A university rehabilitation laboratory studies slow, assisted walking. It needs a powered knee-ankle-foot orthosis for the right leg of an adult of about 75 kg. The knee and ankle are driven, and the hip must swing freely with the wearer. The laboratory's technicians will build three a year, maintain them and change parts between studies, so they want pieces that can be reordered singly.

The orthosis is worn indoors over thin clothing, on smooth floors. The wearer has 385 mm from hip to knee, 440 mm from knee to ankle, a thigh 440 mm round and a calf 350 mm round. A bench supply already stands in the room and feeds the leg through a tether. Now and then the wearer leans with full weight on the forefoot, against the ankle's toes-up limit, and the structure must bear that at every step. If the supply fails or someone presses stop, the leg must neither run on nor lock.

| Need | Target or limit |
|---|---|
| Volume | 3 a year |
| Worn mass, without bench supply | 9 kg at most |
| Stand-out from the leg's middle plane | 210 mm at most |
| Torque at each drive's output | 30 N m continuous |
| Speed at each drive's output | 200 deg/s |
| Payload | wearer's shank and foot, 4.5 kg taken at the ankle, held level |
| Wearer leaning on the toes-up limit | 95 N m at the ankle |
| Hip travel | 15 deg back, 90 deg forward |
| Knee travel | 80 deg, never past straight |
| Ankle travel from the standing pose | 8 deg toes up, 20 deg toes down |
| Stop from full speed | at rest within 20 deg; leg still movable by hand |
| Supply | 36 V, 360 W continuous; 24 V for logic |
| Parts and outside work | 15,000 euros each |

## Design

**What loads the leg**

Two cases size this orthosis. The first is holding the leg level. The wearer's 4.5 kg at 0.441 m asks 19.5 N m of the knee. The orthosis below the knee, estimated at 4.4 kg with its centre 0.24 m out, adds 10.4 N m. That makes 29.9 N m against 30, so every gram low on the shank counts.

The second is the wearer leaning on the toes-up limit with 95 N m. That is more than three times what the drive gives continuously, so the ankle's structure is sized by the wearer and not by the motor.

**Keeping the ankle drive off the ankle**

A drive on the ankle axis needs no linkage. But motor and reducer alone weigh 0.84 kg, and moving them from 200 to 440 mm below the knee costs the knee another 2 N m, which it hasn't got. So the drive sits 200 mm below the knee and 55 mm forward, and works the foot through a 75 mm crank and a 260 mm link.

The link meets the foot 68 mm from the ankle. The ankle gets about 0.91 of the crank's torque over the whole travel, or 27 N m from 30. The crank's 10 deg up and 22 deg down become 11 and 24 deg at the foot.

At the toes-up stop the link's lever about the ankle is 57.5 mm, so 95 N m puts 1,650 N of compression in it. As a pin-ended strut of 28 x 5 mm aluminium it buckles at 2,900 N. At 4 mm thick it would buckle at 1,500 N and fail.

**A drive that lies flat**

The knee drive starts 87 mm out from the leg's middle, which leaves 123 mm. A slim motor with planetary head and encoder in line is commonly longer than that, and a bevel stage to turn it adds backlash. A flat 90 mm outer-rotor motor with a strain wave set needs 84 mm, encoder included.

The motor gives 109 mN m/A. Through 80:1 at 70% efficiency that is 6.1 N m/A, so 5 A gives 30 N m. The knee's driver may peak at 10 A, for 60 N m. The ankle's is limited to 6.6 A, for 40 N m. At 36 V the motor runs 3,120 rpm unloaded, or 234 deg/s at the joint.

Finished actuators would save design work, but two of them would take much of the budget. I buy the bare gear set and build the housing. One crossed roller bearing, 50 x 66 x 8 mm, carries the output hub, so body loads bypass the gear teeth. Both joints share motor, reducer, bearing, hub and spline carrier; only housings, flanges and encoders differ.

**Stops that spare the reducer**

The rotor's inertia, seen through 80:1, makes a hard stop dangerous: the gear set stands 180 N m for a moment. Each driven joint therefore has a 7075 dog that runs in a covered slot and meets a polyurethane buffer.

The drivers slow the joint to 60 deg/s before a stop, which leaves an estimated 1.3 J. Unslowed, 200 deg/s would bring eleven times that, about 14 J, and a knee buffer takes only 5 J. At the extension stop the line from knee to ankle is still 4.5 deg bent, so the buffer can take its 5 J before the leg is straight.

At the crank, the leaning wearer presses about 1,950 N on 300 mm2 of buffer, or 6.5 MPa. That force goes from crank to housing, past the gear teeth.

**Stopping without locking**

A spring-applied brake would hold the leg rigid when the supply fails, which the brief forbids. Instead a relay on a small board closes each motor's phases through 0.22 ohm resistors whenever enable or logic supply is lost. It needs no power and only damps. I estimate 16 deg to rest from full speed, with a peak of 106 N m.

**Metal from link to ankle, nylon round the foot**

A printed tray shapes well round a heel, but its wall shouldn't carry 1,650 N at each step. A 7075 side plate in the outer wall joins the ankle pivot to a 5 mm S355 bracket under the foot, and the link pushes on that bracket. The link's 12 mm pins run in glass-filled bushes at 1,650 / (12 x 5) = 28 MPa.

The outer upright is milled: 8 mm thick at its eye and 14.8 mm in the middle, where it steps out to the shank bar. The inner upright carries little and stays a joggled 4 mm strip.

**Passing torque to the limb**

The knee's 60 N m peak presses on the thigh at a mean 196 mm above the axis, or 306 N. A printed cuff alone would take that at a few screw seats in a 2.5 mm wall. So two rolled 6 mm aluminium hoops carry it from the bar, and the cuff only spreads it. The calf has the same arrangement.

A free hip hinge and a belted pelvic shell keep the orthosis from sliding down the thigh. Pins in arc slots end the hip's travel.

**Making three a year**

No mould or die pays at this volume. Most bars and plates are 6061, laser cut where flat and milled where stepped; the thin hip bars are S355. Most drive parts are turned and then drilled. Cuffs, shell, tray and boxes are sintered from PA12 powder, which gives curved walls and bosses without moulds; laminated shells would need a plaster form and hand work for each. Pockets have round corners for the cutter, and bent bars have radii of at least 8 mm in steel and 15 mm in aluminium.

**Cables and boards**

One driver sits on the thigh and one on the shank, so only two cables cross the knee. They are tied on both sides of it, with about 30 mm to spare when the leg is straight. No cable crosses the hip. A junction box ahead of the knee holds the controller board. Pressure films under heel and forefoot report the gait phase.

**Building and servicing**

Each drive is built as a unit: bearing, hub and carrier go in first, then the gear set's cup and toothed ring, and last the motor on its flange, with the wave generator. The knee drive goes on its plate, then come shank bar, ankle drive, crank and foot, and finally cuffs, pelvis and wiring.

The six hub screws pull across a 0.2 mm gap to clamp the bearing, so they are tightened crosswise to 3 N m and no more. For service, four flange screws release motor, bridge and encoder together, and two, with the set screw in its hub, release the encoder alone.

**Check against the brief**

- Volume: met; no piece needs a mould.
- Reordering singly: met for screwed pieces. Side plate, soles and insole are glued to the foot tray; the laboratory must say whether it can change them as one.
- Mass: estimated at 7 to 8 kg; to be weighed.
- Stand-out: met, about 182 mm at the motor cable over the knee. The hard parts end at 171 mm.
- Torque: 30.5 N m by calculation at both outputs, but on an assumed 70% efficiency; that and motor warmth to be tested.
- Speed: 200 deg/s is expected up to about 22 N m. At 30 N m I expect 188, and that asks about 140 W of a motor rated at 90 W, so the two ratings don't hold together: missed above about 22 N m, and to be tested below that. Does the laboratory need both at once? That takes a larger motor.
- Payload held level: 29.9 of 30 N m, with no real margin; to be tested. The changes below add weight under the knee, and so would a larger ankle motor. Some of it sits out at the foot, so the same torque must be saved there, not just the same weight.
- Leaning wearer: missed. The link holds against buckling, with 1,650 of 2,900 N. I estimate up to 290 MPa in the bracket against 355 yield, and up to 240 MPa in the side plate against a fatigue strength near 250 for a load that comes and goes. These are the thinnest margins I found. A break there drops the wearer, so both pieces need more section, worked out for fatigue.
- Travel: met for the hip, 20 and 100 deg, for knee flexion, 95, and for the ankle, 11 and 24. Staying short of straight is missed when the knee is pushed hard into its stop, which brings 6 J to a 5 J buffer.
- Stop: 16 deg estimated once the relay drops; to be tested. With only the 36 V lost it is missed: nothing drops the relay then, so a voltage monitor at each driver must cut enable. It must trip above the 31 V that a joint at 200 deg/s feeds back (36 x 200 / 234), and monitor and relay together have 20 ms, the 4 deg that are left. Moving the leg by hand isn't shown: the torque to turn gear set and damped motor from outside must be worked out, then measured.
- Supply: met for continuous duty, 2 x 5 A x 36 V = 360 W. Motor current peaks are higher, up to 16.6 A or about 600 W: the laboratory must confirm that its supply gives this, or the drivers need a lower limit. The 24 V rail is limited to 0.5 A; its loads must still be added up.
- Fit: met; the liners measure 440 and 352 mm round, and the joints lie 385 and 441 mm apart. Whether the foam takes up the clothing is to be tried on.
- Cost: not costed; the sum against 15,000 euros is due before release. The bare gear sets, shared drive parts, printed shells and laser-cut bars serve it.

Some weak spots remain. A wearer who pushes the knee into its stop can bring about 6 J to a 5 J buffer; a longer, softer one must be worked out for the unslowed 14 J. Within the reducer's 180 N m that takes at least 9 deg of squeeze, so the extension stop must move at least 4.5 deg further from straight, out of 15 deg of spare knee travel. The crank's buffers meet nearly the same energy, as the rotor is the same; what they can take must be worked out too. The crank's arm and the link run unguarded and can crush fingers, so they need a cover. The brake holds nothing, so the wearer may sink when power goes. From the first walk on, the orthosis is therefore worn only in an overhead fall-arrest harness, which the laboratory has to provide. The speed suits slow walking only.

Not yet in the model that follows:

- Holding up its release: knee buffer, the crank buffers' sum, the extension stop's move, crank and link cover, voltage monitors, side plate and bracket, and the weight saving under the knee that offsets them; also the sums for cost, for the 24 V loads and for moving the leg by hand.

design.py (build123d, millimetres) builds the pieces and their assembly, and ends with product, the parts list, where each made piece names the folder of its shop programs. Its other words: bodies: what moves as one, the first standing still; joins: how the copies of a body hold; joints: a tree, each at 0 in the pose drawn; stops: copies that meet at the end of a range; loops: pins that close a linkage; couples: gears, screws, belts and cables; cables: drawn only; order: each copy with the way it comes from, and how far; show: about six seconds of the product at work; stands: false if it is held, hung or bolted down; mounted: what a wall, door or bench holds; yearly: how many are made in a year; spec: the ratings, loads, sizes and flows of such a product; drives: what moves each axis; tools: tool points with their payload; unit: two parts of one bought reducer or screw. Part 1 of 4:

FILE: design.py
"""Powered knee-ankle-foot orthosis for the right leg: passive hip hinge, geared knee drive, and a second drive that works the ankle through a crank and link.

Each link has its own axes: x forward, y up the limb, z outward from the middle of the leg."""

import math

from build123d import *


# ---- Skeleton and stance
THIGH_L = 385                       # hip to knee
DRIVE_AT = (55, -200)               # crank axis, from the knee
ANKLE_AT = (-35, -440)              # ankle axis, from the knee
CRANK_L, LINK_L = 75, 260
FOOT_PIN = (68, -4)                 # link pin, from the ankle
ANKLE_H = 75
PELVIS_LEAN, THIGH_LEAN, SHANK_LEAN = 7, 11, -3
HIP_RANGE = (-20, 100)              # from upright, flexion positive
KNEE_FLEXION = 95
CRANK_RANGE = (-22, 10)             # from the stance, toes up positive

# ---- Stock and the outward level of each inner face
SHEET_T, BAR_W = 4, 25
STEEL_BEND_R, ALLOY_BEND_R = 8, 15
SHANK_T, PLATE_T, THIGH_T, CRANK_T, LINK_T, BRACKET_T = 8, 6, 10, 8, 5, 5
GAP = 1                             # between links; a thrust washer is as thick
PLAY = 0.2                          # on each side of an eye
SHANK_Z = 72
SHANK_FACE = SHANK_Z + SHANK_T
PLATE_Z = SHANK_FACE + GAP
PLATE_FACE = PLATE_Z + PLATE_T
THIGH_Z = PLATE_Z - THIGH_T
CRANK_FACE = SHANK_FACE - PLATE_T - GAP
CRANK_Z = CRANK_FACE - CRANK_T
LINK_Z = CRANK_FACE + GAP + PLAY
LEAD_IN = 0.5
CLEAR = {3: 3.4, 4: 4.5, 5: 5.5, 6: 6.6}    # ISO 273 medium
PITCH = {3: 0.5, 4: 0.7, 5: 0.8, 6: 1, 12: 1.5}
SINK = 2.24                         # ISO 10642 head, in thread diameters
SLIP = 0.03                         # comes off each pilot
DOWEL_PRESS = 0.02                  # undersize reamer, where a dowel stays
DOWEL_HOLE = 5.05                   # oversize reamer, where a pair of 5 mm dowels slides in: it takes up the scatter of their distance
SLOT_PLAY = 0.5                     # on each side of a stop pin in a laser-cut slot

# ---- Drive, both sizes; depths count inward from the motor's face
KNEE_D, ANKLE_D = 150, 130
KNEE_WALL, ANKLE_WALL = 2.5, 4.5
KNEE_BOLT_R, ANKLE_BOLT_R = 67, 55
KNEE_BOLTS, ANKLE_BOLTS = 0, 45     # angle of the first flange screw
KNEE_MOTOR_TURN, ANKLE_MOTOR_TURN = -15, 85
FLANGE_T, FLANGE_WEB, FLANGE_CBORE = 7, 4, 8
HOUSING_H, FLOOR_T, BOSS_R, POCKET_R = 30, 6, 6, 7
WEB_R, WEB_T = 45, 3                # the floors are thinner outside this radius
ANKLE_BAYS, ANKLE_BAY_ARC = (0, 90, 270), 56
FLANGE_POCKET_DEEP = 5.5                                    # the pockets as radius, width, arc and middles
KNEE_POCKETS, ANKLE_POCKETS = (63.5, 15, 62, (45, 135, 225, 315)), (54.5, 11, 56, (0, 180))
DRIVE_H = FLANGE_T + HOUSING_H
SPIGOT_D, SPIGOT_H = 86, 6
LUG_T = 10
KNEE_LUG_R, KNEE_LUG_W, ANKLE_LUG_R, ANKLE_LUG_W, LUG_END = 84, 38, 74, 20, 9
ANKLE_LUG_ANGLES = (125, 235)
ANKLE_DOWEL_R, ANKLE_DOWEL_ANGLES = 53, (150, 210)
SCALLOPS, SCALLOP_D, SCALLOP_DEEP, SCALLOP_Z, SCALLOP_H = 18, 25, 3, 12, 6

# End stops: a dog runs in a covered slot and meets a polyurethane buffer (95 Shore A) with its flat flank; all are ring sectors, given by their radii
DOG_ARC, BUFFER_ARC, BUFFER_CORNER = 18, 13, 1
KNEE_SLOT, KNEE_DOG, KNEE_BUFFER, KNEE_SLOT_CORNER = (48, 73), (49, 72), (50, 71), 3
KNEE_DOG_H, KNEE_DOG_SEAT, KNEE_DOG_CORNER = 6.5, 2.5, 2
CRANK_SLOT, CRANK_DOG, CRANK_BUFFER, CRANK_SLOT_CORNER = (41, 63.5), (43.05, 63), (44, 62.5), 4.5
CRANK_DOG_H, CRANK_BUFFER_H, CRANK_DOG_CBORE = 19, 18, (10.5, 6.5)
STOP_SPIGOT, STOP_SEAT, STOP_THREAD = (10, 3.5), 4, 15
GUARD_R, GUARD_T, GUARD_PLAY, GUARD_SCREWS = 77, 1.5, 0.3, [(0, 29), (-27, -60), (16, -60)]

# Flat brushless motor, 90 mm frame
MOTOR_D, MOTOR_L, MOTOR_PILOT, MOTOR_BOLT_R, MOTOR_SHAFT, MOTOR_FLAT, MOTOR_STUB = 90, 27, 26, 20, 10, 4.5, 6
MOTOR_TAB, MOTOR_SOCKET = (28, 60), (0, -53, 13)
BRIDGE_L, BRIDGE_W, BRIDGE_H, BRIDGE_LEG, BRIDGE_TOP = 106, 40, 33, 6.5, 4
BRIDGE_DOWEL_D, BRIDGE_DOWEL_DEEP = 3, 4
BRIDGE_SLOT_L, BRIDGE_SEAT_DEEP = 3.6, 4.5                  # the flange takes one dowel in a hole and the other in a slot
BRIDGE_POCKET_X, BRIDGE_POCKET, BRIDGE_POCKET_DEEP = 30.5, (29, 32), 2      # under its top
ENCODER_BOLT_R, KNEE_ENCODER, ANKLE_ENCODER = 11, (30, 14), (40, 18)
ENCODER_PILOT, ENCODER_PILOT_H, ENCODER_FOOT = 15, 2, 8
KNEE_ENCODER_TURN, ANKLE_ENCODER_TURN = -30, 135

# Strain wave set size 25, 80:1, with its catalogue hole patterns
RATIO = 80
SPLINE_D, SPLINE_T, SPLINE_BOLT_R, SPLINE_DEPTH = 85, 7, 38, 12
FLEX_D, FLEX_L, FLEX_BOSS_T, FLEX_BOLT_R = 63, 17, 3, 16
GEAR_BORE, WAVE_T, WAVE_BOLT_R = 24, 6.3, 15
WAVE_HUB_D, WAVE_HUB_T, WAVE_PILOT_H, WAVE_HUB_CBORE = 40, 7, 6, 3.5
CARRIER_D, CARRIER_ROOM, CARRIER_WAIST, CARRIER_NECK, CARRIER_DOWEL_DEEP = 94, 68, (86, 22), (90, 9), 5
SEAL_D, SEAL_CORD, SEAL_GROOVE = 89, 1.5, 1.15

# Crossed roller bearing RA5008 and the output hub in it
BEARING_BORE, BEARING_D, BEARING_W, BEARING_DEPTH = 50, 66, 8, 33
BEARING_PLAY = 0.02                 # off the hub: g6
INNER_SHOULDER, OUTER_SHOULDER = 53.5, 60.5
NIP = 0.2                           # stays open at the screws, so that they clamp each ring
HUB_DEPTH = SPLINE_DEPTH + FLEX_L
HUB_L = DRIVE_H + PLATE_T + GAP - HUB_DEPTH
HUB_PILOT, HUB_PILOT_H, HUB_BOLT_R, HUB_HOLLOW, DOWEL_D, DOWEL_DEEP = 20, 2.5, 19, (18, 16), 5, 6
CLAMP_RING_T = HUB_DEPTH + HUB_L - BEARING_DEPTH - BEARING_W

# ---- Pivots
# Link and outer ankle: a shoulder pin, drawn tight on its face by a screw from the leg's side
JOURNAL_D, JOURNAL_BUSH_D, JOURNAL_FLANGE_D = 12, 14, 20
PIN_SPIGOT, PIN_SEAT, PIN_HEAD_D, PIN_HEAD_T, PIN_WASHER = (8, 4.5), 5, 18, 2, (5.3, 15, 1.2)
# Inner ankle: a knurled pin in the tray, with a keeper
PIN_D, BUSH_D, THRUST_D = 8, 10, 15
ANKLE_SEAT_D, ANKLE_PRESS, ANKLE_HEAD_D = 18, 0.08, 24

# ---- Frame
PLATE_OUTLINE = [(20, 135), (20, 105), (93, 26), (93, -22), (22, -93)]      # front half
PLATE_SCREWS = [(x, y) for y in (102, 128) for x in (-10, 10)]
PLATE_WINDOW, PLATE_EAR, EAR_WINDOW = (-55, 45), (60, 134, 58), (28, 38)     # under the housing and the junction box
THIGH_W, THIGH_SPAN, REBATE_FROM, REBATE_DEEP = 40, (92, 244), 192, 4.5
REBATE_PLAY = 0.3                                                           # on each side of the laser-cut, coated hip bar
THIGH_TOP_SCREW = (0, 255)
HIP_BAR_SCREWS = [(0, 203), (0, 237)]
SHANK_EDGES, SHANK_END = (-35, 23), -290
UPRIGHT_X, UPRIGHT_TOP, UPRIGHT_EYE_R, UPRIGHT_BEND, UPRIGHT_TIE = -23, -118, 14, 86, 66
UPRIGHT_T, OUTER_RAMP, INNER_RAMP = 8, (75, 145), (182, 218)                # the outer one is thicker between its ramps; heights over the ankle
UPRIGHT_SCREWS = [(UPRIGHT_X, y) for y in (-130, -252, -280)]
UPRIGHT_DOWELS = [(UPRIGHT_X, y) for y in (-178, -266)]
CALF_SCREWS = [(UPRIGHT_X, y) for y in (-130, -220)]                        # in the inner upright
CRANK_HUB_R, CRANK_W, CRANK_END = 28, 40, 12
CRANK_WALL, CRANK_FLOOR, CRANK_WALL_ARC, CRANK_CORNER = 2, 1.5, 5, 5        # round the stop's slot, behind the housing
LINK_W, BRACKET_W, BRACKET_BEND_R, BRACKET_END = 28, 34, 10, -33
BRACKET_FOOT_W, BRACKET_TAPER, BRACKET_WINDOW = 44, (32, 44), (38, 14)      # under the tray
BRACKET_SCREWS = [(FOOT_PIN[0] + x, z) for x in (-12, 12) for z in (-25, 25)]
LOAD_WASHER = (16, 3)                                                       # under their heads
SIDE_PLATE_T, SIDE_PLATE_EYE_R, SIDE_PLATE_BOSS_D = 8, 13, 24               # in the tray's outer wall
SIDE_PLATE_BLOCK, SIDE_PLATE_HEEL, SIDE_PLATE_THREAD = (30, 28), 35, 13
SIDE_PLATE_SKIRT, SIDE_PLATE_WAIST_R, SIDE_PLATE_ROOT_R = 6, 30, 5          # below the block, and the radii where arm and block meet
SIDE_PLATE_AT = (FOOT_PIN[0], -34)
SIDE_PLATE_SCREWS = [(SIDE_PLATE_AT[0] + x, SIDE_PLATE_AT[1] + y) for x in (-9, 9) for y in (-7, 7)]
JOGGLE_ANGLE = 25

# ---- Hip
HIP_D, HIP_CAP_D, HIP_COVER_T, HIP_COVER_BOLT_R = 58, 34, 6, 23
LOWER_JOGGLE, UPPER_JOGGLE = (45, -8, STEEL_BEND_R, SHEET_T, 15), (33, -10, STEEL_BEND_R)   # start, rise, radius, thickness, angle
UPPER_BAR_L, HIP_SLOTS, HIP_SLOT_L = 172, (72, 138), 24
HIP_STOP_R, HIP_STOP_D, HIP_STOP_L = 22, 6, 12
HIP_JOURNAL_D, HIP_BUSH_D, HIP_WASHER = 18, 20, (32, 1.5)
HIP_EYE_D, HIP_EYE_T, HIP_SPOT, HIP_BUSH_L = 34, 3.2, 0.3, 3                  # the upper bar's eye is faced to size on both sides
HIP_PIN_D, HIP_PIN_PRESS, HIP_PIN_L, HIP_PIN_HEAD_D, HIP_CAP_SEAT = 10, 0.03, 7.5, 20, 4
HIP_GAP = HIP_WASHER[1] + PLAY
REBATE_Z = PLATE_Z - REBATE_DEEP
HIP_Z = REBATE_Z - LOWER_JOGGLE[1]
HIP_UPPER_Z = HIP_Z + SHEET_T + HIP_GAP - HIP_SPOT

# ---- Shells: rims as (degrees from the outer side toward the front, height), walls as (height, flare)
SHELL_T, CUFF_T, PAD_T, LINER_T, WEBBING_T = 3.5, 2.5, 7, 5, 1.5
PELVIS_R, PELVIS_X = 108, 5
PELVIS_WALL = [(-35, -4), (0, -1), (35, 0), (162, 0), (178, 1), (195, 4)]
PELVIS_RIM = [(-3, -20), (14, -11), (27, 18), (32, 50), (38, 80), (52, 107), (69, 122), (77, 145), (72, 171), (50, 182), (20, 178), (-8, 172), (-38, 168), (-65, 165), (-76, 150),
              (-78, 120), (-72, 96), (-50, 89), (-38, 71), (-31, 29), (-21, -6)]
PELVIS_LINER = [(-22, 38), (22, 38), (30, 95), (62, 130), (62, 160), (-66, 160), (-66, 108), (-34, 95)]
BELT_Y, BELT_W, BELT_ANCHOR, BELT_END, BELT_SIDE, BELT_TAIL = 140, 38, 45, 49, 110, 95
THIGH_CUFF_R, THIGH_BOSS_D = 75, 12
THIGH_WALL = [(120, 0), (247, 0), (272, 1.5), (305, 6)]
THIGH_RIM = [(0, 292), (25, 290), (48, 281), (72, 265), (105, 256), (135, 253), (148, 240), (151, 195), (148, 150), (135, 137), (100, 134), (50, 134), (0, 134)]    # front half
WRAP_W, WRAP_FRONT, WRAP_REAR, CLOSURE = 48, (15, 205), (210, 337), (58, 255)
CALF_R = 61
CALF_WALL = [(-250, 0), (-128, 0), (-120, 1.5), (-105, 7)]
CALF_MIDDLE = 60                    # the cuff opens opposite this angle
CALF_RIM = [(0, -114), (50, -115), (100, -115), (132, -115), (144, -128), (146, -175), (144, -222), (132, -235), (100, -236), (50, -236), (0, -236)]
CALF_STRAP_SPAN, CALF_STRAP = (-228, -128), (14, 166)
CALF_CLOSURE, HUMP_R, HUMP_LIFT = (20, 262), 40, 35     # it arches over the inner upright

# Each cuff lies in two aluminium hoops, which take the drive's torque from the bar round the limb; the straps cover them. Outlines as (degrees, width)
HOOP_T, HOOP_FLAT, HOOP_SCREW_X, HOOP_EYE_R = 6, 1, 7, 6
THIGH_HOOP, THIGH_HOOP_Y = [(-122, 6), (-84, 6), (-28, 14), (-10, 21), (10, 21), (28, 14), (84, 6), (122, 6)], (171, 221)
CALF_HOOP, CALF_HOOP_Y = [(-75, 6), (-30, 15), (-12, 24), (12, 24), (32, 18), (100, 6), (142, 6)], (-203, -153)

# ---- Foot
SOLE_T, TRAY_HEEL, TRAY_FRONT, TRAY_WALL, TRAY_ROUND, TRAY_BOSS = 5, 40, 120, 4, 13, (34, 10)
TRAY_ROOM, HEEL_ROOM, TRAY_FLOOR, TRAY_COVE, GLUE_GAP = 46, 34, 6, 10, 0.2      # the rooms are inside, from the ankle
TRAY_HALF = TRAY_ROOM + TRAY_BOSS[1]
ARCH_RISE, ARCH_RAMP = 4, (58, 71)                      # the floor thickens from the rear screws to the front ones
OUTSOLE_T, INSOLE_T, INSOLE_BEND_R, ANKLE_PAD = 3, 3, 5, (26, 3)
INSOLE_HEEL = [(12, -22), (28, -13), (36, 4), (36, 132)]                # half width, along
INSTEP_AT, INSTEP_LEAN, INSTEP_RISE, INSTEP_TAIL, INSTEP_LAP = (37, -29), 40, 10, 11, 60
SLEEVE_NUT, SLEEVE_HEAD = (5.5, 6), (12, 1)
TRAY_HOLES = [(110, z) for z in (-18, 18)]
TRAY_SIDE = [(-45, 8), (-8, 16), (14, 14), (48, -13), (102, -59), (TRAY_FRONT, -65)]
# The forefoot as rows: along, half width, height over its sole, and how far it turns out
TOE_ROWS = [(76, 56, 69, 2), (98, 57, 62, 2), (120, 57, 54, 4), (142, 57, 45, 7), (164, 55, 36, 10), (186, 51, 28, 12), (206, 45, 22, 12), (224, 37, 18, 11), (238, 23, 15, 10), (244, 7, 12, 10)]
TOE_LEANS = [20, 45, 70]            # how far the wall has turned toward the tip, at the last rows
TOE_MOUTH, TOE_SOLE_FROM, CLOTH_T, WELT = 96, 92, 1.5, 1.5
TREAD_SPAN, TREAD_HALF = (-24, 44), 32
SOLE_SENSORS, SENSOR_TAIL, SENSOR_SOCKET, FILM_T = [(8, 0), (172, 13)], 22, (7, 6, 2.5), 0.3
LEAD_WAY, LEAD_RAMP = 2.6, 100                          # their leads lie in grooves; the front one climbs into the tray

# ---- Electrics
DRIVER_W, DRIVER_L, DRIVER_H, DRIVER_BASE, DRIVER_LEDGE = 83, 105, 24, 2.5, (19, 12)
DRIVER_HOLES = [(x, y) for x in (-27, 27) for y in (-48, 48)]
DRIVER_SOCKETS = [(32, y) for y in (34, 17, 0, -17, -34)]
PLUG, PLUG_SEAT, LATCH_W, LATCH_Z, LATCH_BARB = (10, 12, 14), 5, 4, 2.5, 0.4
THIGH_DRIVER, SHANK_DRIVER = (0, 194), (-55, -192)
THIGH_CARRIER_SCREWS = [(-13, 188), (13, 188), (0, 150)]
SHANK_CARRIER_SCREWS = [(UPRIGHT_X, y) for y in (-166, -222)]
THIGH_WINDOWS = [(3.5, 23, 59, 40), (-20.5, -28, 27, 28), (20.5, -28, 27, 28)]      # in the carriers: middle and size
SHANK_WINDOWS = [(0.5, 0, 35, 88), (-22, 0, 28, 28), (-22, -34, 28, 14), (-22, 34, 28, 14)]
FUSE_AT, FUSE, FUSE_SCREW_Y = (52, 200), (15, 24, 20), 16
TETHER_AT, TETHER, TETHER_SCREW_Y = (-35, 200), (16, 40, 12.5), 9
TETHER_LOCKS = 33.3                 # D-sub shell A
BOX_ANGLE, BOX_AT, BOX, BOX_WALL, LID_T = 40, 108, (52, 62, 37), 2.5, 3
BOX_SCREWS = [(x, y) for x in (-18, 18) for y in (-23, 23)]
BOARD, BOARD_Z, POST_D = (45, 55, 1.6), 5.4, 7
GLANDS, GLAND_THREAD, GLAND_AF = [(10, -10), (-10, -10)], 12, 15
GRIP, GRIP_SQUEEZE = (32, 5, 20), 0.3
GRIP_CABLES = {"signals in": (-11, 21.5, 3.5), "tether": (-5, 21.5, 3), "drivers": (4, 21.5, 3), "phases in": (10.5, 32.5, 4)}       # place, height, diameter
TIE_W, TIE_T, TIE_HOLE, KNEE_TIE_ANGLE, KNEE_TIE_R = 2.5, 1, 4, 137, 79.5
SHANK_TIE, TIE_REACH = (-28.5, -112), 6.6
HEADERS = {"tether": (-6.7, 20.5), "drivers": (6.7, 20.5), "phases in": (10, 0), "phases out": GLANDS[0], "signals in": (-10, -3.5), "signals out": GLANDS[1]}
PHASE_HEADERS, PHASE_PITCH, PHASE_CONNECTOR, SIGNAL_CONNECTOR_H = ("phases in", "phases out"), 3.96, (12, 8.6, 16.5), 8     # JST VH and PH, mated

# A brake board for each motor, behind the junction box and behind the shank driver
BRAKE_BOARD, BRAKE_SCREWS, BRAKE_SPACER = (50, 32, 1.6), [(-21, 0), (21, 0)], (3.2, 6, 4)
BRAKE_CASE, BRAKE_WALL, BRAKE_GAP, BRAKE_POST = (54, 36, 23.5), 1.5, 0.3, (8.4, 6, 2.9)     # post: outside, counterbore, floor
KNEE_BRAKE_AT, ANKLE_BRAKE_AT = 107, (-78.5, SHANK_DRIVER[1])
RELAY_AT, RELAY = (0, -7.8), (29, 12.7, 15.7)                   # Schrack RT2
RELAY_PINS = [(x - 12.15, y) for x in (0, 15.26, 20.3, 25.34) for y in (-3.75, 3.75)]
BRAKE_HEADER, BRAKE_CONNECTOR = (0, 1.1), (23.7, 19, 9.5)       # JST VH, side entry, mated


# ---- Plane geometry

def polar(r, angle):
    return (r * math.cos(math.radians(angle)), r * math.sin(math.radians(angle)))


def ring(r, count, first=0):
    return [polar(r, first + 360 * k / count) for k in range(count)]


def turned(point, angle):
    c, s = polar(1, angle)
    return (point[0] * c - point[1] * s, point[0] * s + point[1] * c)


def moved(points, by, sign=1):
    return [(x + sign * by[0], y + sign * by[1]) for x, y in points]


def heading(a, b):
    return math.degrees(math.atan2(b[1] - a[1], b[0] - a[0]))


KNEE = (0, ANKLE_H - turned(ANKLE_AT, SHANK_LEAN)[1])
HIP, CRANK_AXIS, ANKLE = moved([turned((0, THIGH_L), THIGH_LEAN), turned(DRIVE_AT, SHANK_LEAN), turned(ANKLE_AT, SHANK_LEAN)], KNEE)
LOWER_PIN = moved([FOOT_PIN], ANKLE)[0]
PIN_SPAN = math.dist(CRANK_AXIS, LOWER_PIN)
CRANK_LEAN = heading(CRANK_AXIS, LOWER_PIN) + math.degrees(math.acos((CRANK_L**2 + PIN_SPAN**2 - LINK_L**2) / (2 * CRANK_L * PIN_SPAN)))
UPPER_PIN = moved([polar(CRANK_L, CRANK_LEAN)], CRANK_AXIS)[0]
HIP_BENT, KNEE_BENT = THIGH_LEAN - PELVIS_LEAN, THIGH_LEAN - SHANK_LEAN

KNEE_LUGS = ring(KNEE_LUG_R, 4)
ANKLE_LUGS = [polar(ANKLE_LUG_R, a) for a in ANKLE_LUG_ANGLES]
ANKLE_DOWELS = [polar(ANKLE_DOWEL_R, a) for a in ANKLE_DOWEL_ANGLES]
SPLINE_BOLTS = ring(SPLINE_BOLT_R, 12, 15)
FLEX_BOLTS = ring(FLEX_BOLT_R, 9, 20)
WAVE_BOLTS = ring(WAVE_BOLT_R, 4, 45)
MOTOR_BOLTS = ring(MOTOR_BOLT_R, 3, 90)
HUB_BOLTS = [polar(HUB_BOLT_R, a) for a in (40, 80, 160, 200, 280, 320)]
HUB_DOWELS = [polar(HUB_BOLT_R, a) for a in (120, 240)]
BRIDGE_BOLTS = [(x * (BRIDGE_L - BRIDGE_LEG) / 2, y) for x in (-1, 1) for y in (-13, 13)]
BRIDGE_DOWELS = ring((BRIDGE_L - BRIDGE_LEG) / 2, 2)
CARRIER_DOWELS = ring(SPLINE_BOLT_R, 2)
ENCODER_BOLTS = ring(ENCODER_BOLT_R, 2, 90)
CRANK_STOP = polar(ANKLE_BOLT_R, ANKLE_BOLTS)
HIP_MIDDLE = sum(HIP_RANGE) / 2
HIP_STOPS, HIP_COVER_BOLTS = ring(HIP_STOP_R, 2, HIP_MIDDLE), ring(HIP_COVER_BOLT_R, 2, HIP_MIDDLE + 90)
KNEE_STOP, KNEE_TIE = (0, -sum(KNEE_DOG) / 2), polar(KNEE_TIE_R, KNEE_TIE_ANGLE)
KNEE_BRAKE_BOLTS = [turned(p, BOX_ANGLE) for p in moved(BRAKE_SCREWS, (KNEE_BRAKE_AT, 0))]
ANKLE_BRAKE_BOLTS = moved([turned(p, 90) for p in BRAKE_SCREWS], ANKLE_BRAKE_AT)
HOOP_SCREWS = ring(HOOP_SCREW_X, 2)
THIGH_HOOP_SCREWS = [p for y in THIGH_HOOP_Y for p in moved(HOOP_SCREWS, (0, y))]
CALF_HOOP_SCREWS = [p for y in CALF_HOOP_Y for p in moved(HOOP_SCREWS, (UPRIGHT_X, y))]
BOX_BOLTS = [turned(p, BOX_ANGLE) for p in moved(BOX_SCREWS, (BOX_AT, 0))]
FUSE_SCREWS = moved([(0, -FUSE_SCREW_Y), (0, FUSE_SCREW_Y)], FUSE_AT)
TETHER_SCREWS = moved([(0, -TETHER_SCREW_Y), (0, TETHER_SCREW_Y)], TETHER_AT)
BASE = (Align.CENTER, Align.CENTER, Align.MIN)
HANG = (Align.CENTER, Align.CENTER, Align.MAX)


# ---- Features that many pieces share

def outer(points, z=0):
    """Places on a face that looks outward."""
    return [Pos(x, y, z) for x, y in points]


def inner(points, z=0):
    """Places on a face that looks toward the leg."""
    return [Pos(x, y, z) * Rot(180, 0, 0) for x, y in points]


def upward(points, y):
    """Places on a level face of the foot."""
    return [Pos(x, y, z) * Rot(-90, 0, 0) for x, z in points]


def downward(points, y):
    return [Pos(x, y, z) * Rot(90, 0, 0) for x, z in points]


def drill(places, d, depth):
    with Locations(*places):
        Cylinder(d / 2, depth, align=HANG, mode=Mode.SUBTRACT)


def cone(places, d, mouth):
    with Locations(*places):
        Cone(d / 2, mouth / 2, (mouth - d) / 2, align=HANG, mode=Mode.SUBTRACT)


def bore(places, d, depth):
    """A fitting hole with its lead-in."""
    drill(places, d, depth)
    cone(places, d, d + 2 * LEAD_IN)


def countersink(places, size, depth):
    drill(places, CLEAR[size], depth)
    cone(places, CLEAR[size], SINK * size)


def blind_thread(places, size, depth):
    drill(places, size, depth)
    drill(places, size - PITCH[size], depth + 2 * PITCH[size])


def blind_dowel(places, d, depth):
    """Reamed to its depth, and drilled a little further."""
    bore(places, d, depth)
    drill(places, round(d - 0.2, 1), depth + 1)


def chamfered(corners):
    """The outline through corners (radius, z); a third number chamfers that corner."""
    points = []
    for before, at, after in zip(corners[-1:] + corners, corners, corners[1:] + corners[:1]):
        if len(at) == 2:
            points.append(at)
            continue
        for other in (before, after):
            share = at[2] / math.dist(at[:2], other[:2])
            points.append((at[0] + (other[0] - at[0]) * share, at[1] + (other[1] - at[1]) * share))
    return points


def half_section(corners):
    with BuildSketch(Plane.XZ) as section:
        with BuildLine():
            Polyline(chamfered(corners), close=True)
        make_face()
    return section.sketch


def rounded_polygon(points, radius):
    with BuildSketch() as outline:
        with BuildLine():
            FilletPolyline(points, radius=radius, close=True)
        make_face()
    return outline.sketch


def corners_of(sketch):
    """The vertices at which the outline being sketched has a kink."""
    kinks = []
    for vertex in sketch.vertices():
        ways = [edge.tangent_at(end) for edge in sketch.edges() for end in (0, 1) if (edge.position_at(end) - vertex.center()).length < 1e-4]
        if abs(ways[0].dot(ways[1])) < 0.999:
            kinks.append(vertex)
    return kinks


def stop_slot(r, pin_d, start, travel, play):
    """The slot whose ends meet a pin at both ends of its travel."""
    short = math.degrees(play / r)
    return arc_window(r, pin_d + 2 * play, start + short, travel - 2 * short)


def arc_window(r, width, start, arc):
    with BuildSketch() as window:
        with BuildLine(mode=Mode.PRIVATE) as centre:
            CenterArc((0, 0), r, start, arc)
        SlotArc(centre.edge(), width)
    return window.sketch


def sector(radii, angles, corner):
    """A piece of a ring, with round corners."""
    with BuildSketch() as piece:
        with BuildLine():
            inside = CenterArc((0, 0), radii[0], angles[0], angles[1] - angles[0])
            outside = CenterArc((0, 0), radii[1], angles[0], angles[1] - angles[0])
            Line(inside @ 0, outside @ 0)
            Line(inside @ 1, outside @ 1)
        make_face()
        fillet(piece.vertices(), corner)
    return piece.sketch


def joggles(steps, radius, t):
    """The edge view of a bar that steps up or down, with two equal bends at each (start, rise, angle)."""
    middle, corners = radius + t / 2, [(-50, t / 2)]
    for start, rise, angle in steps:
        first, level = start + middle * math.tan(math.radians(angle / 2)), corners[-1][1]
        corners += [(first, level), (first + abs(rise) / math.tan(math.radians(angle)), level + rise)]
    with BuildSketch(Plane.YZ) as side:
        with BuildLine():
            FilletPolyline(*corners, (400, corners[-1][1]), radius=middle)
            offset(amount=t / 2)
        make_face()
    return side.sketch


def joggle(start, rise, radius, t=SHEET_T, angle=JOGGLE_ANGLE):
    return joggles([(start, rise, angle)], radius, t)


def round_limb(r, angle, y):
    return Vector(r * math.sin(math.radians(angle)), y, r * math.cos(math.radians(angle)))


def radial(r, angle, y):
    """A place on a shell, looking outward."""
    return Rot(0, angle, 0) * Pos(0, y, r)


def shell_wall(r, flare, t):
    """The wall of a shell about y: straight where the straps lie, and curving away toward the upper rim, or both."""
    with BuildSketch() as wall:
        with BuildLine():
            for side in (r, r + t):
                points = [(side + out, y) for y, out in flare]
                if len(points) > 4:
                    ThreePointArc(points[:3])
                Line(points[-4:-2])
                ThreePointArc(points[-3:])
            for y, out in (flare[0], flare[-1]):
                Line((r + out, y), (r + t + out, y))
        make_face()
    return wall.sketch


def trimmed(sleeve, edges, r):
    """What lies of a sleeve about y inside a rim, drawn as (degrees, height) and cut square to the wall."""
    faces = []
    for edge in edges:
        count = 9 if edge.geom_type == GeomType.CIRCLE else 25 if edge.geom_type == GeomType.LINE else 121
        points = [edge.position_at(k / (count - 1)) for k in range(count)]
        rails = [Edge.make_spline([round_limb(side, p.X, p.Y) for p in points], parameters=list(range(count))) for side in (r - 12, r + 18)]
        faces.append(Face.make_surface_from_curves(*rails))
    parts = sleeve.split(Shell(faces), keep=Keep.ALL)
    return min(parts, key=lambda part: part.bounding_box().size.Y)


def smooth_rim(points):
    rim = Edge.make_spline([Vector(*p) for p in points], periodic=True)
    return [rim.trim(0, 0.5), rim.trim(0.5, 1)]


def both_halves(points, middle=0):
    return [(middle + a, y) for a, y in points] + [(middle - a, y) for a, y in points[-2:0:-1]]


def strap_section(r, span, t):
    with BuildSketch(Plane.ZY) as section:
        with Locations((r, span[0])):
            Rectangle(t, span[1] - span[0], align=Align.MIN)
    return section.sketch


def curved(r, t, span, angles):
    """A band round the limb between two angles."""
    with BuildPart() as band:
        revolve(strap_section(r, span, t).rotate(Axis.Y, angles[0]), Axis.Y, angles[1] - angles[0])
    return band.part


def webbing(r, span, angles, runs):
    """A band that rounds the limb between two angles, and goes on in runs: a straight length, or a bend (inside radius, angle)."""
    with BuildPart() as band:
        with BuildLine(Plane.ZX) as path:
            end = CenterArc((0, 0), r + WEBBING_T / 2, angles[0], angles[1] - angles[0])
            for run in runs:
                end = JernArc(end @ 1, end % 1, run[0] + WEBBING_T / 2, run[1]) if isinstance(run, tuple) else Line(end @ 1, end @ 1 + (end % 1) * run)
        sweep(strap_section(r, span, WEBBING_T).rotate(Axis.Y, angles[0]), path.line)
    return band.part


def wrapped(r, t, outline):
    """A flat blank of thickness t, curved on radius r; its outline is drawn unrolled at half its thickness."""
    per_degree = math.radians(r + t / 2)
    with BuildPart() as sleeve:
        box = outline.bounding_box()
        add(curved(r, t, (box.min.Y - 5, box.max.Y + 5), (box.min.X / per_degree - 5, box.max.X / per_degree + 5)))
    edges = []
    for edge in outline.edges():
        points = [edge.position_at(k / 8) for k in range(9)]
        edges.append(Edge.make_spline([Vector(p.X / per_degree, p.Y) for p in points]))
    with BuildPart() as blank:
        add(trimmed(sleeve.part.solid(), edges, r + t))
    return blank.part


def liner(r, outline):
    """A foam pad inside radius r."""
    return wrapped(r - LINER_T, LINER_T, outline)


def liner_outline(r, corners):
    return rounded_polygon([(math.radians(a) * (r - LINER_T / 2), y) for a, y in corners], 10)


def hoop_outline(r, widths):
    """Unrolled: widest at the bar, where it is bent most, with an eye at each end."""
    side = [(math.radians(a) * (r + CUFF_T + HOOP_T / 2), w / 2) for a, w in widths]
    with BuildSketch() as outline:
        Polygon(*[(x, -y) for x, y in side], *side[::-1], align=None)
        fillet(outline.vertices().sort_by(Axis.X)[2:-2], 40)
        with Locations((side[0][0], 0), (side[-1][0], 0)):
            Circle(HOOP_EYE_R)
        fillet(corners_of(outline), 8)
    return outline.sketch


def hoop_eyes(r, widths, heights=(0,)):
    return [radial(r, a, y) for y in heights for a, _ in (widths[0], widths[-1])]


def hoop(r, widths):
    """Rolled round the cuff of radius r. A flat seats it on the bar, and two screws side by side hold it from within."""
    inside, outside = r + CUFF_T, r + CUFF_T + HOOP_T
    with BuildPart() as band:
        add(wrapped(inside, HOOP_T, hoop_outline(r, widths)))
        with Locations((0, 0, outside - HOOP_FLAT)):
            Box(50, 50, HOOP_T, align=BASE, mode=Mode.SUBTRACT)
        drill(inner(HOOP_SCREWS, r), CLEAR[4], CUFF_T + HOOP_T)
        cone(inner(HOOP_SCREWS, r), CLEAR[4], SINK * 4 + 2 * CUFF_T)      # the heads lie below the curved face
        drill(hoop_eyes(outside, widths), SLEEVE_NUT[0] + 0.3, HOOP_T + 1)
        cone(hoop_eyes(outside, widths), SLEEVE_NUT[0] + 0.3, SINK * 4)
    return band.part


def hoop_holes(r, widths, heights):
    """In a cuff: the holes for its sleeve nuts, and flats for their heads."""
    drill(hoop_eyes(r + CUFF_T, widths, heights), SLEEVE_NUT[0] + 0.3, CUFF_T + 1)
    drill(hoop_eyes(r, widths, heights), SLEEVE_HEAD[0] + 0.5, 1)


# ---- Pelvis and hip

def make_pelvic_shell():
    top = PELVIS_R + PAD_T
    with BuildPart() as sleeve:
        revolve(shell_wall(PELVIS_R, PELVIS_WALL, SHELL_T).rotate(Axis.Y, 90), Axis.Y)
    with BuildPart() as shell:
        add(trimmed(sleeve.part.solid(), smooth_rim(PELVIS_RIM), PELVIS_R))
        with BuildSketch(Plane.XY.offset(top)):                     # seat for the hip bar
            with Locations((-PELVIS_X, 111)):
                RectangleRounded(BAR_W, 100, 4)
        extrude(amount=-(PAD_T - 2))
        with Locations(*[radial(PELVIS_R + 1, a, BELT_Y) for a in (-BELT_ANCHOR, BELT_ANCHOR)]):
            Cylinder(6, PAD_T - 1, align=BASE)                      # bosses that locate the belt anchors
        drill(outer([(-PELVIS_X, y) for y in HIP_SLOTS], top), 6, 10)
        drill([radial(top, a, BELT_Y) for a in (-BELT_ANCHOR, BELT_ANCHOR)], 5, 10)
    return shell.part


def make_pelvic_liner():
    return liner(PELVIS_R, liner_outline(PELVIS_R, PELVIS_LINER))


def make_belt_anchor():
    """A shield on the shell, with a slot at each side for the belt's end."""
    r, top = PELVIS_R + SHELL_T, PELVIS_R + PAD_T + 3
    with BuildPart() as anchor:
        add(curved(r, top - r, (-45, 30), (-15, 15)))
        extrude(rounded_polygon([(-26, 24), (-21, -9), (0, -44), (21, -9), (26, 24)], 7), amount=top + 5, mode=Mode.INTERSECT)
        for side in (-1, 1):
            add(curved(r - 1, WEBBING_T + 1, (-BELT_W / 2 - 0.5, BELT_W / 2 + 0.5), sorted((side * (BELT_END - BELT_ANCHOR), side * 16))), mode=Mode.SUBTRACT)
        drill(outer([(0, 0)], PELVIS_R + PAD_T), 12.5, 10)
        countersink(outer([(0, 0)], top), 4, 5)
    return anchor.part


# Each belt leaves its anchor and rounds the shell; they close on each other round the far hip
BELT_SPAN = (-BELT_W / 2, BELT_W / 2)
BELT = (PELVIS_R + SHELL_T, BELT_SPAN, (BELT_END, 90))
FRONT_BELT, REAR_BELT = (*BELT, [BELT_TAIL]), (*BELT, [BELT_SIDE, (PELVIS_R + SHELL_T + WEBBING_T / 2, 180), BELT_TAIL])


def make_front_belt():
    return webbing(*FRONT_BELT)


def make_rear_belt():
    return webbing(*REAR_BELT)


def upper_hip_outline(grow=0):
    with BuildSketch() as outline:
        Circle(HIP_D / 2)
        Rectangle(BAR_W, UPPER_BAR_L + grow, align=(Align.CENTER, Align.MIN))
        fillet(corners_of(outline), 5)
        with Locations(*[(0, y + HIP_SLOT_L / 2 + grow) for y in HIP_SLOTS]):
            SlotCenterToCenter(HIP_SLOT_L, CLEAR[5], rotation=90, mode=Mode.SUBTRACT)
    return outline.sketch


HIP_EYE_FACE = HIP_SPOT + HIP_EYE_T


def make_upper_hip_bar():
    """The outer spot face takes up the sheet's tolerance, so that the eye always has its play between the thrust washers."""
    with BuildPart() as bar:
        extrude(joggle(*UPPER_JOGGLE), amount=HIP_D, both=True)
        extrude(upper_hip_outline(), amount=30, both=True, mode=Mode.INTERSECT)
        drill(inner([(0, 0)]), HIP_EYE_D, HIP_SPOT)
        drill(outer([(0, 0)], SHEET_T), HIP_EYE_D, SHEET_T - HIP_EYE_FACE)
        bore(outer([(0, 0)], HIP_EYE_FACE), HIP_BUSH_D, HIP_EYE_T)
        bore(outer(HIP_STOPS, SHEET_T), HIP_STOP_D - DOWEL_PRESS, SHEET_T)
        drill(outer(HIP_COVER_BOLTS, SHEET_T), 3, SHEET_T)
    return bar.part


def from_hip(points):
    """Points of the thigh, as the lower hip bar has them: it runs down from the hinge."""
    return [(-x, THIGH_L - y) for x, y in points]


def lower_hip_outline(grow=0):
    length = THIGH_L - REBATE_FROM - BAR_W / 2 + grow
    with BuildSketch() as outline:
        Circle(HIP_D / 2)
        with Locations((0, length / 2)):
            SlotCenterToCenter(length, BAR_W, rotation=90)
        fillet(corners_of(outline), 5)
        for side in (0, 180):                                       # the stop pins' slots
            add(stop_slot(HIP_STOP_R, HIP_STOP_D, side + HIP_MIDDLE - HIP_RANGE[1], HIP_RANGE[1] - HIP_RANGE[0], SLOT_PLAY), mode=Mode.SUBTRACT)
    return outline.sketch


def make_lower_hip_bar():
    rise = LOWER_JOGGLE[1]
    with BuildPart() as bar:
        extrude(joggle(*LOWER_JOGGLE), amount=HIP_D, both=True)
        extrude(lower_hip_outline(), amount=30, both=True, mode=Mode.INTERSECT)
        bore(inner([(0, 0)]), HIP_PIN_D, SHEET_T)
        countersink(outer(from_hip(HIP_BAR_SCREWS), rise + SHEET_T), 4, SHEET_T)
        drill(inner(from_hip(THIGH_HOOP_SCREWS[2:]), rise), 4, SHEET_T)
        drill(inner(from_hip([THIGH_TOP_SCREW]), rise), CLEAR[4], SHEET_T)
    return bar.part


HIP_COVER = [(HIP_CAP_D / 2 + 0.5, 0), (HIP_D / 2, 0), (HIP_D / 2, HIP_COVER_T, 2), (HIP_CAP_D / 2 + 0.5, HIP_COVER_T, LEAD_IN)]
HIP_JOURNAL_L, HIP_CAP_L = HIP_EYE_T + 2 * HIP_GAP, HIP_GAP - HIP_SPOT + SHEET_T + HIP_COVER_T
HIP_CAP = [(CLEAR[5] / 2, HIP_CAP_SEAT), (HIP_PIN_D / 2, HIP_CAP_SEAT), (HIP_PIN_D / 2, 0, 0.3), ((HIP_JOURNAL_D - SLIP) / 2, 0, 0.3), ((HIP_JOURNAL_D - SLIP) / 2, HIP_JOURNAL_L),
           (HIP_CAP_D / 2, HIP_JOURNAL_L), (HIP_CAP_D / 2, HIP_CAP_L, 1.5), (CLEAR[5] / 2, HIP_CAP_L)]
HIP_PIN = [(2.5, -PIN_HEAD_T), (HIP_PIN_HEAD_D / 2, -PIN_HEAD_T, LEAD_IN), (HIP_PIN_HEAD_D / 2, 0), ((HIP_PIN_D + HIP_PIN_PRESS) / 2, 0), ((HIP_PIN_D + HIP_PIN_PRESS) / 2, SHEET_T - 0.2),
           ((HIP_PIN_D - SLIP) / 2, SHEET_T), ((HIP_PIN_D - SLIP) / 2, HIP_PIN_L, LEAD_IN), (2.5, HIP_PIN_L)]
HIP_STOP_ROOM = (HIP_STOP_D + 0.3, 3.2)


def make_hip_cover():
    with BuildPart() as cover:
        revolve(half_section(HIP_COVER), Axis.Z)
        countersink(outer(HIP_COVER_BOLTS, HIP_COVER_T), 3, HIP_COVER_T)
        drill(inner(HIP_STOPS), *HIP_STOP_ROOM)
    return cover.part


def make_hip_cap():
    """Its journal is drawn tight on the lower bar, and holds the upper bar between two wide thrust washers, which take the side loads."""
    with BuildPart() as cap:
        revolve(half_section(HIP_CAP), Axis.Z)
        countersink(outer([(0, 0)], HIP_CAP_L), 5, HIP_CAP_L)
    return cap.part


def make_hip_pin():
    """Pressed into the lower bar; it centres the cap, and is tapped M5 for its screw."""
    with BuildPart() as pin:
        revolve(half_section(HIP_PIN), Axis.Z)
    return pin.part


# ---- Pivots

def journal_length(eye):
    return eye + 2 * (GAP + PLAY)


def shoulder_pin(eye):
    """Head, journal and spigot, tapped M5."""
    journal, spigot, length = (JOURNAL_D - SLIP) / 2, (PIN_SPIGOT[0] - SLIP) / 2, journal_length(eye)
    return [(2.5, -PIN_HEAD_T), (PIN_HEAD_D / 2, -PIN_HEAD_T, LEAD_IN), (PIN_HEAD_D / 2, 0), (journal, 0), (journal, length, 0.2), (spigot, length),
            (spigot, length + PIN_SPIGOT[1], 0.3), (2.5, length + PIN_SPIGOT[1])]


PIVOT_PIN, OUTER_ANKLE_PIN = shoulder_pin(LINK_T), shoulder_pin(UPRIGHT_T)


def pin_seat(at, inner_z, outer_z):
    """How a link takes a shoulder pin: a seat for the spigot, and the screw from the leg's side."""
    bore(outer([at], outer_z), PIN_SPIGOT[0], PIN_SEAT)
    countersink(inner([at], inner_z), 5, outer_z - inner_z)


def make_pivot_pin():
    with BuildPart() as pin:
        revolve(half_section(PIVOT_PIN), Axis.Z)
    return pin.part


def make_outer_ankle_pin():
    with BuildPart() as pin:
        revolve(half_section(OUTER_ANKLE_PIN), Axis.Z)
    return pin.part


ANKLE_SEAT_L = TRAY_BOSS[1] - PIN_HEAD_T
PIN_RUN, PIN_L = PIN_D - 0.04, ANKLE_SEAT_L + journal_length(SHEET_T)
ANKLE_PIN = [(2, -PIN_HEAD_T), (ANKLE_HEAD_D / 2, -PIN_HEAD_T, LEAD_IN), (ANKLE_HEAD_D / 2, 0), ((ANKLE_SEAT_D + ANKLE_PRESS) / 2, 0), ((ANKLE_SEAT_D + ANKLE_PRESS) / 2, ANKLE_SEAT_L, 0.3),
             (PIN_RUN / 2, ANKLE_SEAT_L), (PIN_RUN / 2, PIN_L, LEAD_IN), (2, PIN_L)]


def make_ankle_pin():
    """The lightly loaded inner pivot: a wide head and a knurled seat for the nylon tray, tapped M4 for its keeper."""
    with BuildPart() as pin:
        revolve(half_section(ANKLE_PIN), Axis.Z)
    return pin.part


# ---- End stops

def slot_angles(first, travel):
    """The slot for a dog whose middle travels on from an angle, with a buffer at each end."""
    return first - DOG_ARC / 2 - BUFFER_ARC, first + travel + DOG_ARC / 2 + BUFFER_ARC


KNEE_SLOT_ANGLES = slot_angles(-90 - KNEE_FLEXION, KNEE_FLEXION)
CRANK_SLOT_ANGLES = slot_angles(ANKLE_BOLTS - (CRANK_LEAN - SHANK_LEAN) - CRANK_RANGE[1], CRANK_RANGE[1] - CRANK_RANGE[0])


def dog_outline(radii, corner):
    return sector(radii, (-DOG_ARC / 2, DOG_ARC / 2), corner)


def knee_dog_seat():
    return offset(dog_outline(KNEE_DOG, KNEE_DOG_CORNER), SLIP).rotate(Axis.Z, -90)


def make_knee_dog():
    """Stands in a pocket of the shank bar, and is screwed from the leg's side."""
    with BuildPart() as dog:
        extrude(dog_outline(KNEE_DOG, KNEE_DOG_CORNER), amount=KNEE_DOG_SEAT + KNEE_DOG_H)
        drill(inner([turned(KNEE_STOP, 90)]), 5, KNEE_DOG_SEAT + KNEE_DOG_H)
    return dog.part


def make_crank_dog():
    """Bolted to a boss of the ankle housing; its hollow side lies against the housing's spigot, which keeps it from turning."""
    at = (ANKLE_BOLT_R, 0)
    with BuildPart() as dog:
        extrude(dog_outline(CRANK_DOG, BUFFER_CORNER), amount=-CRANK_DOG_H)
        with Locations(at):
            Cylinder((STOP_SPIGOT[0] - SLIP) / 2, STOP_SPIGOT[1], align=BASE)
        drill(inner([at], -CRANK_DOG_H), CLEAR[6], CRANK_DOG_H + STOP_SPIGOT[1])
        drill(inner([at], -CRANK_DOG_H), *CRANK_DOG_CBORE)
    return dog.part


def buffer_outline(radii, slot, slot_corner):
    """It lies in the end of its slot, with room to bulge on both sides."""
    with BuildSketch() as outline:
        add(sector(radii, (0, BUFFER_ARC), BUFFER_CORNER))
        add(sector(slot, (0, 2 * BUFFER_ARC), slot_corner), mode=Mode.INTERSECT)
    return outline.sketch


def make_knee_buffer():
    """Takes 5 J before the reducer's momentary 180 N m, in less than the 4.5 degrees that the knee is still bent."""
    with BuildPart() as pad:
        extrude(buffer_outline(KNEE_BUFFER, KNEE_SLOT, KNEE_SLOT_CORNER), amount=PLATE_T)
    return pad.part


def make_crank_buffer():
    """Bears the wearer's 1,950 N at each step on 300 mm2: 6.5 MPa, and 13% of squeeze."""
    with BuildPart() as pad:
        extrude(buffer_outline(CRANK_BUFFER, CRANK_SLOT, CRANK_SLOT_CORNER), amount=CRANK_BUFFER_H)
    return pad.part


def slot_ends(angles, z, height):
    """Where a slot's two buffers lie; the second is turned over."""
    return [Rot(0, 0, angles[0]) * Pos(0, 0, z), Rot(0, 0, angles[1]) * Pos(0, 0, z + height) * Rot(180, 0, 0)]


# ---- Thigh

def rebate_outline():
    with BuildSketch() as rebate:
        with Locations((0, REBATE_FROM + 50)):
            SlotOverall(100 + 2 * REBATE_PLAY, BAR_W + 2 * REBATE_PLAY, rotation=90)
    return rebate.sketch


def thigh_bar_outline():
    return rounded_polygon([(x * THIGH_W / 2, THIGH_SPAN[end]) for x, end in ((-1, 0), (1, 0), (1, 1), (-1, 1))], 3)

def make_thigh_bar():
    with BuildPart() as bar:
        extrude(thigh_bar_outline(), amount=THIGH_T)
        extrude(rebate_outline().moved(Pos(0, 0, THIGH_T)), amount=REBATE_DEEP, dir=(0, 0, -1), mode=Mode.SUBTRACT)     # takes the hip bar
        countersink(inner(PLATE_SCREWS), 5, THIGH_T)
        drill(inner(THIGH_HOOP_SCREWS[:2] + HIP_BAR_SCREWS + THIGH_CARRIER_SCREWS), 4, THIGH_T)
        drill(inner(THIGH_HOOP_SCREWS[2:]), CLEAR[4], THIGH_T)
    return bar.part


THIGH_STRAP_R = THIGH_CUFF_R + CUFF_T + HOOP_T
THIGH_CUFF_Z = THIGH_Z + HOOP_FLAT - THIGH_STRAP_R
WRAP_SPAN = (-WRAP_W / 2, WRAP_W / 2)


def make_thigh_hoop():
    return hoop(THIGH_CUFF_R, THIGH_HOOP)


def make_thigh_cuff():
    """Slides down into its hoops, and spreads their load over the thigh."""
    top = outer([THIGH_TOP_SCREW], REBATE_Z - THIGH_CUFF_Z)
    with BuildPart() as sleeve:
        revolve(shell_wall(THIGH_CUFF_R, THIGH_WALL, CUFF_T).rotate(Axis.Y, 90), Axis.Y)
    with BuildPart() as cuff:
        add(trimmed(sleeve.part.solid(), smooth_rim(both_halves(THIGH_RIM)), THIGH_CUFF_R))
        with Locations(*top):                                       # boss under the hip bar
            Cylinder(THIGH_BOSS_D / 2, REBATE_Z - THIGH_CUFF_Z - THIGH_CUFF_R - 1, align=HANG)
        drill(top, 5, 8)
        hoop_holes(THIGH_CUFF_R, THIGH_HOOP, THIGH_HOOP_Y)
    return cuff.part


def cuff_liner_corners(half, span, middle=0):
    return [(middle - half, span[0]), (middle + half, span[0]), (middle + half, span[1]), (middle - half, span[1])]


THIGH_LINER = cuff_liner_corners(143, [y + end for y, end in zip(THIGH_HOOP_Y, WRAP_SPAN)])
CALF_LINER = cuff_liner_corners(138, CALF_STRAP_SPAN)


def make_thigh_liner():
    return liner(THIGH_CUFF_R, liner_outline(THIGH_CUFF_R, THIGH_LINER))


def make_front_wrap():
    return curved(THIGH_STRAP_R, WEBBING_T, WRAP_SPAN, WRAP_FRONT)


def make_rear_wrap():
    return curved(THIGH_STRAP_R, WEBBING_T, WRAP_SPAN, WRAP_REAR)


def make_thigh_closure():
    """Sewn to the rear wrap, it crosses the opening; its hooks hold on the front one, over 220 mm as drawn."""
    return curved(THIGH_STRAP_R + WEBBING_T, WEBBING_T, WRAP_SPAN, CLOSURE)


def knee_plate_outline():
    with BuildSketch() as outline:
        Polygon(*[(-x, y) for x, y in PLATE_OUTLINE], *PLATE_OUTLINE[::-1], align=None)
        with Locations(Rot(0, 0, BOX_ANGLE) * Pos(PLATE_EAR[0], 0)):    # ear for the junction box
            Rectangle(PLATE_EAR[1] - PLATE_EAR[0], PLATE_EAR[2], align=(Align.MIN, Align.CENTER))
        fillet(outline.vertices(), 4)
        with Locations(Rot(0, 0, BOX_ANGLE) * Pos(KNEE_BRAKE_AT, 0)):
            RectangleRounded(*EAR_WINDOW, 5, mode=Mode.SUBTRACT)
        add(sector(KNEE_SLOT, KNEE_SLOT_ANGLES, KNEE_SLOT_CORNER), mode=Mode.SUBTRACT)
        add(sector(KNEE_SLOT, PLATE_WINDOW, POCKET_R), mode=Mode.SUBTRACT)
    return outline.sketch


def make_knee_plate():
    with BuildPart() as plate:
        extrude(knee_plate_outline(), amount=PLATE_T)
        bore(outer([(0, 0)], PLATE_T), SPIGOT_D, PLATE_T)
        drill(outer(KNEE_LUGS + PLATE_SCREWS, PLATE_T), 5, PLATE_T)
        drill(outer(BOX_BOLTS + KNEE_BRAKE_BOLTS, PLATE_T), 3, PLATE_T)
        drill(outer([KNEE_TIE], PLATE_T), TIE_HOLE, PLATE_T)
    return plate.part


# ---- Drives

def housing_foot(d, lug_r, lug_w, angles):
    with BuildSketch() as foot:
        Circle(d / 2)
        with Locations(*[Rot(0, 0, a) for a in angles]):
            Rectangle(lug_r + LUG_END, lug_w, align=(Align.MIN, Align.CENTER))
        fillet([v for v in corners_of(foot) if v.center().length < d / 2 + 1], POCKET_R)
        fillet(corners_of(foot), 4)
    return foot.sketch


def housing_room(d, wall, bolt_r, first):
    with BuildSketch() as room:
        Circle(d / 2 - wall)
        with Locations(*[Rot(0, 0, first + 90 * k) * Pos(bolt_r, 0) for k in range(4)]):
            Circle(BOSS_R, mode=Mode.SUBTRACT)
        fillet(corners_of(room), POCKET_R)
    return room.sketch


KNEE_FOOT = (KNEE_D, KNEE_LUG_R, KNEE_LUG_W, (0, 90, 180, 270))
ANKLE_FOOT = (ANKLE_D, ANKLE_LUG_R, ANKLE_LUG_W, ANKLE_LUG_ANGLES)
KNEE_ROOM = (KNEE_D, KNEE_WALL, KNEE_BOLT_R, KNEE_BOLTS)
ANKLE_ROOM = (ANKLE_D, ANKLE_WALL, ANKLE_BOLT_R, ANKLE_BOLTS)
SEAT_Z = DRIVE_H - BEARING_DEPTH - BEARING_W
RIM_THREAD, FLOOR_THREAD = 11, 7


def housing(foot, room, lugs):
    """A drum on its lugs: the floor and its spigot hold the output bearing, the rim takes the motor flange."""
    d, _, bolt_r, first = room
    with BuildPart() as drum:
        Cylinder(d / 2, HOUSING_H, align=BASE)
        extrude(housing_foot(*foot), amount=LUG_T)
        Cylinder((SPIGOT_D - SLIP) / 2, SPIGOT_H, align=HANG)
        chamfer(drum.edges().group_by(Axis.Z)[0] + drum.edges().group_by(Axis.Z)[-1], LEAD_IN)
        extrude(housing_room(*room).moved(Pos(0, 0, FLOOR_T)), amount=HOUSING_H, mode=Mode.SUBTRACT)
        bore(outer([(0, 0)], FLOOR_T), BEARING_D, FLOOR_T - SEAT_Z)
        drill(outer([(0, 0)]), OUTER_SHOULDER, SPIGOT_H)
        blind_thread(outer(SPLINE_BOLTS, FLOOR_T), 3, FLOOR_THREAD)
        blind_dowel(outer(CARRIER_DOWELS, FLOOR_T), DOWEL_D - DOWEL_PRESS, CARRIER_DOWEL_DEEP)
        blind_thread(outer(ring(bolt_r, 4, first), HOUSING_H), 4, RIM_THREAD)
        drill(outer(lugs, LUG_T), CLEAR[5], LUG_T)
    return drum.part


def make_knee_housing():
    with BuildPart() as drum:
        add(housing(KNEE_FOOT, KNEE_ROOM, KNEE_LUGS))
        with BuildSketch(Plane.XY.offset(WEB_T)):
            add(housing_room(*KNEE_ROOM))
            Circle(WEB_R, mode=Mode.SUBTRACT)
        extrude(amount=FLOOR_T - WEB_T, mode=Mode.SUBTRACT)
    return drum.part


def ankle_bays():
    return [sector((WEB_R, ANKLE_D / 2 - ANKLE_WALL), (a - ANKLE_BAY_ARC / 2, a + ANKLE_BAY_ARC / 2), POCKET_R) for a in ANKLE_BAYS]


def make_ankle_housing():
    with BuildPart() as drum:
        add(housing(ANKLE_FOOT, ANKLE_ROOM, ANKLE_LUGS))
        with Locations(*outer(ring(ANKLE_D / 2 - SCALLOP_DEEP + SCALLOP_D / 2, SCALLOPS), SCALLOP_Z)):
            Cylinder(SCALLOP_D / 2, SCALLOP_H, align=BASE, mode=Mode.SUBTRACT)
        for bay in ankle_bays():
            extrude(bay.moved(Pos(0, 0, WEB_T)), amount=FLOOR_T - WEB_T, dir=(0, 0, 1), mode=Mode.SUBTRACT)
        bore(inner([CRANK_STOP]), STOP_SPIGOT[0], STOP_SEAT)
        blind_thread(inner([CRANK_STOP]), 6, STOP_THREAD)
        bore(inner(ANKLE_DOWELS), DOWEL_D - DOWEL_PRESS, FLOOR_T)
    return drum.part


def flange_section(d):
    return [(MOTOR_PILOT / 2, -FLANGE_WEB), (CARRIER_D / 2, -FLANGE_WEB), (CARRIER_D / 2, -FLANGE_T, LEAD_IN), (d / 2, -FLANGE_T, LEAD_IN), (d / 2, 0, 1), (MOTOR_PILOT / 2, 0, LEAD_IN)]


def flange_pockets(r, width, arc, middles):
    return [arc_window(r, width, a - arc / 2, arc) for a in middles]


def bridge_slot(turn):
    """It points at the other dowel's hole: the hole places the bridge, and the slot only keeps it from turning."""
    with BuildSketch() as slot:
        with Locations(turned(BRIDGE_DOWELS[1], turn)):
            SlotOverall(BRIDGE_SLOT_L, BRIDGE_DOWEL_D + SLIP, rotation=turn)
    return slot.sketch


def motor_flange(d, bolt_r, first, turn, pockets):
    with BuildPart() as flange:
        revolve(half_section(flange_section(d)), Axis.Z)
        for pocket in flange_pockets(*pockets):
            extrude(pocket.moved(Pos(0, 0, -FLANGE_T)), amount=FLANGE_POCKET_DEEP, dir=(0, 0, 1), mode=Mode.SUBTRACT)
        drill(outer(ring(bolt_r, 4, first)), CLEAR[4], FLANGE_T)
        drill(outer(ring(bolt_r, 4, first)), FLANGE_CBORE, 4)
        countersink(inner([turned(p, turn) for p in MOTOR_BOLTS], -FLANGE_WEB), 5, FLANGE_WEB)
        drill(outer([turned(p, turn) for p in BRIDGE_BOLTS]), CLEAR[3], FLANGE_T)
        blind_dowel(outer([turned(BRIDGE_DOWELS[0], turn)]), BRIDGE_DOWEL_D, BRIDGE_SEAT_DEEP)
        extrude(bridge_slot(turn), amount=BRIDGE_SEAT_DEEP, dir=(0, 0, -1), mode=Mode.SUBTRACT)
        chamfer(flange.edges(Select.LAST).group_by(Axis.Z)[-1], LEAD_IN)
    return flange.part


KNEE_FLANGE = (KNEE_D, KNEE_BOLT_R, KNEE_BOLTS, KNEE_MOTOR_TURN)
ANKLE_FLANGE = (ANKLE_D, ANKLE_BOLT_R, ANKLE_BOLTS, ANKLE_MOTOR_TURN)


def make_knee_flange():
    return motor_flange(*KNEE_FLANGE, KNEE_POCKETS)


def make_ankle_flange():
    return motor_flange(*ANKLE_FLANGE, ANKLE_POCKETS)


SPLINE_SEAT, CARRIER_FOOT = -SPLINE_DEPTH - SPLINE_T, FLOOR_T + NIP - DRIVE_H
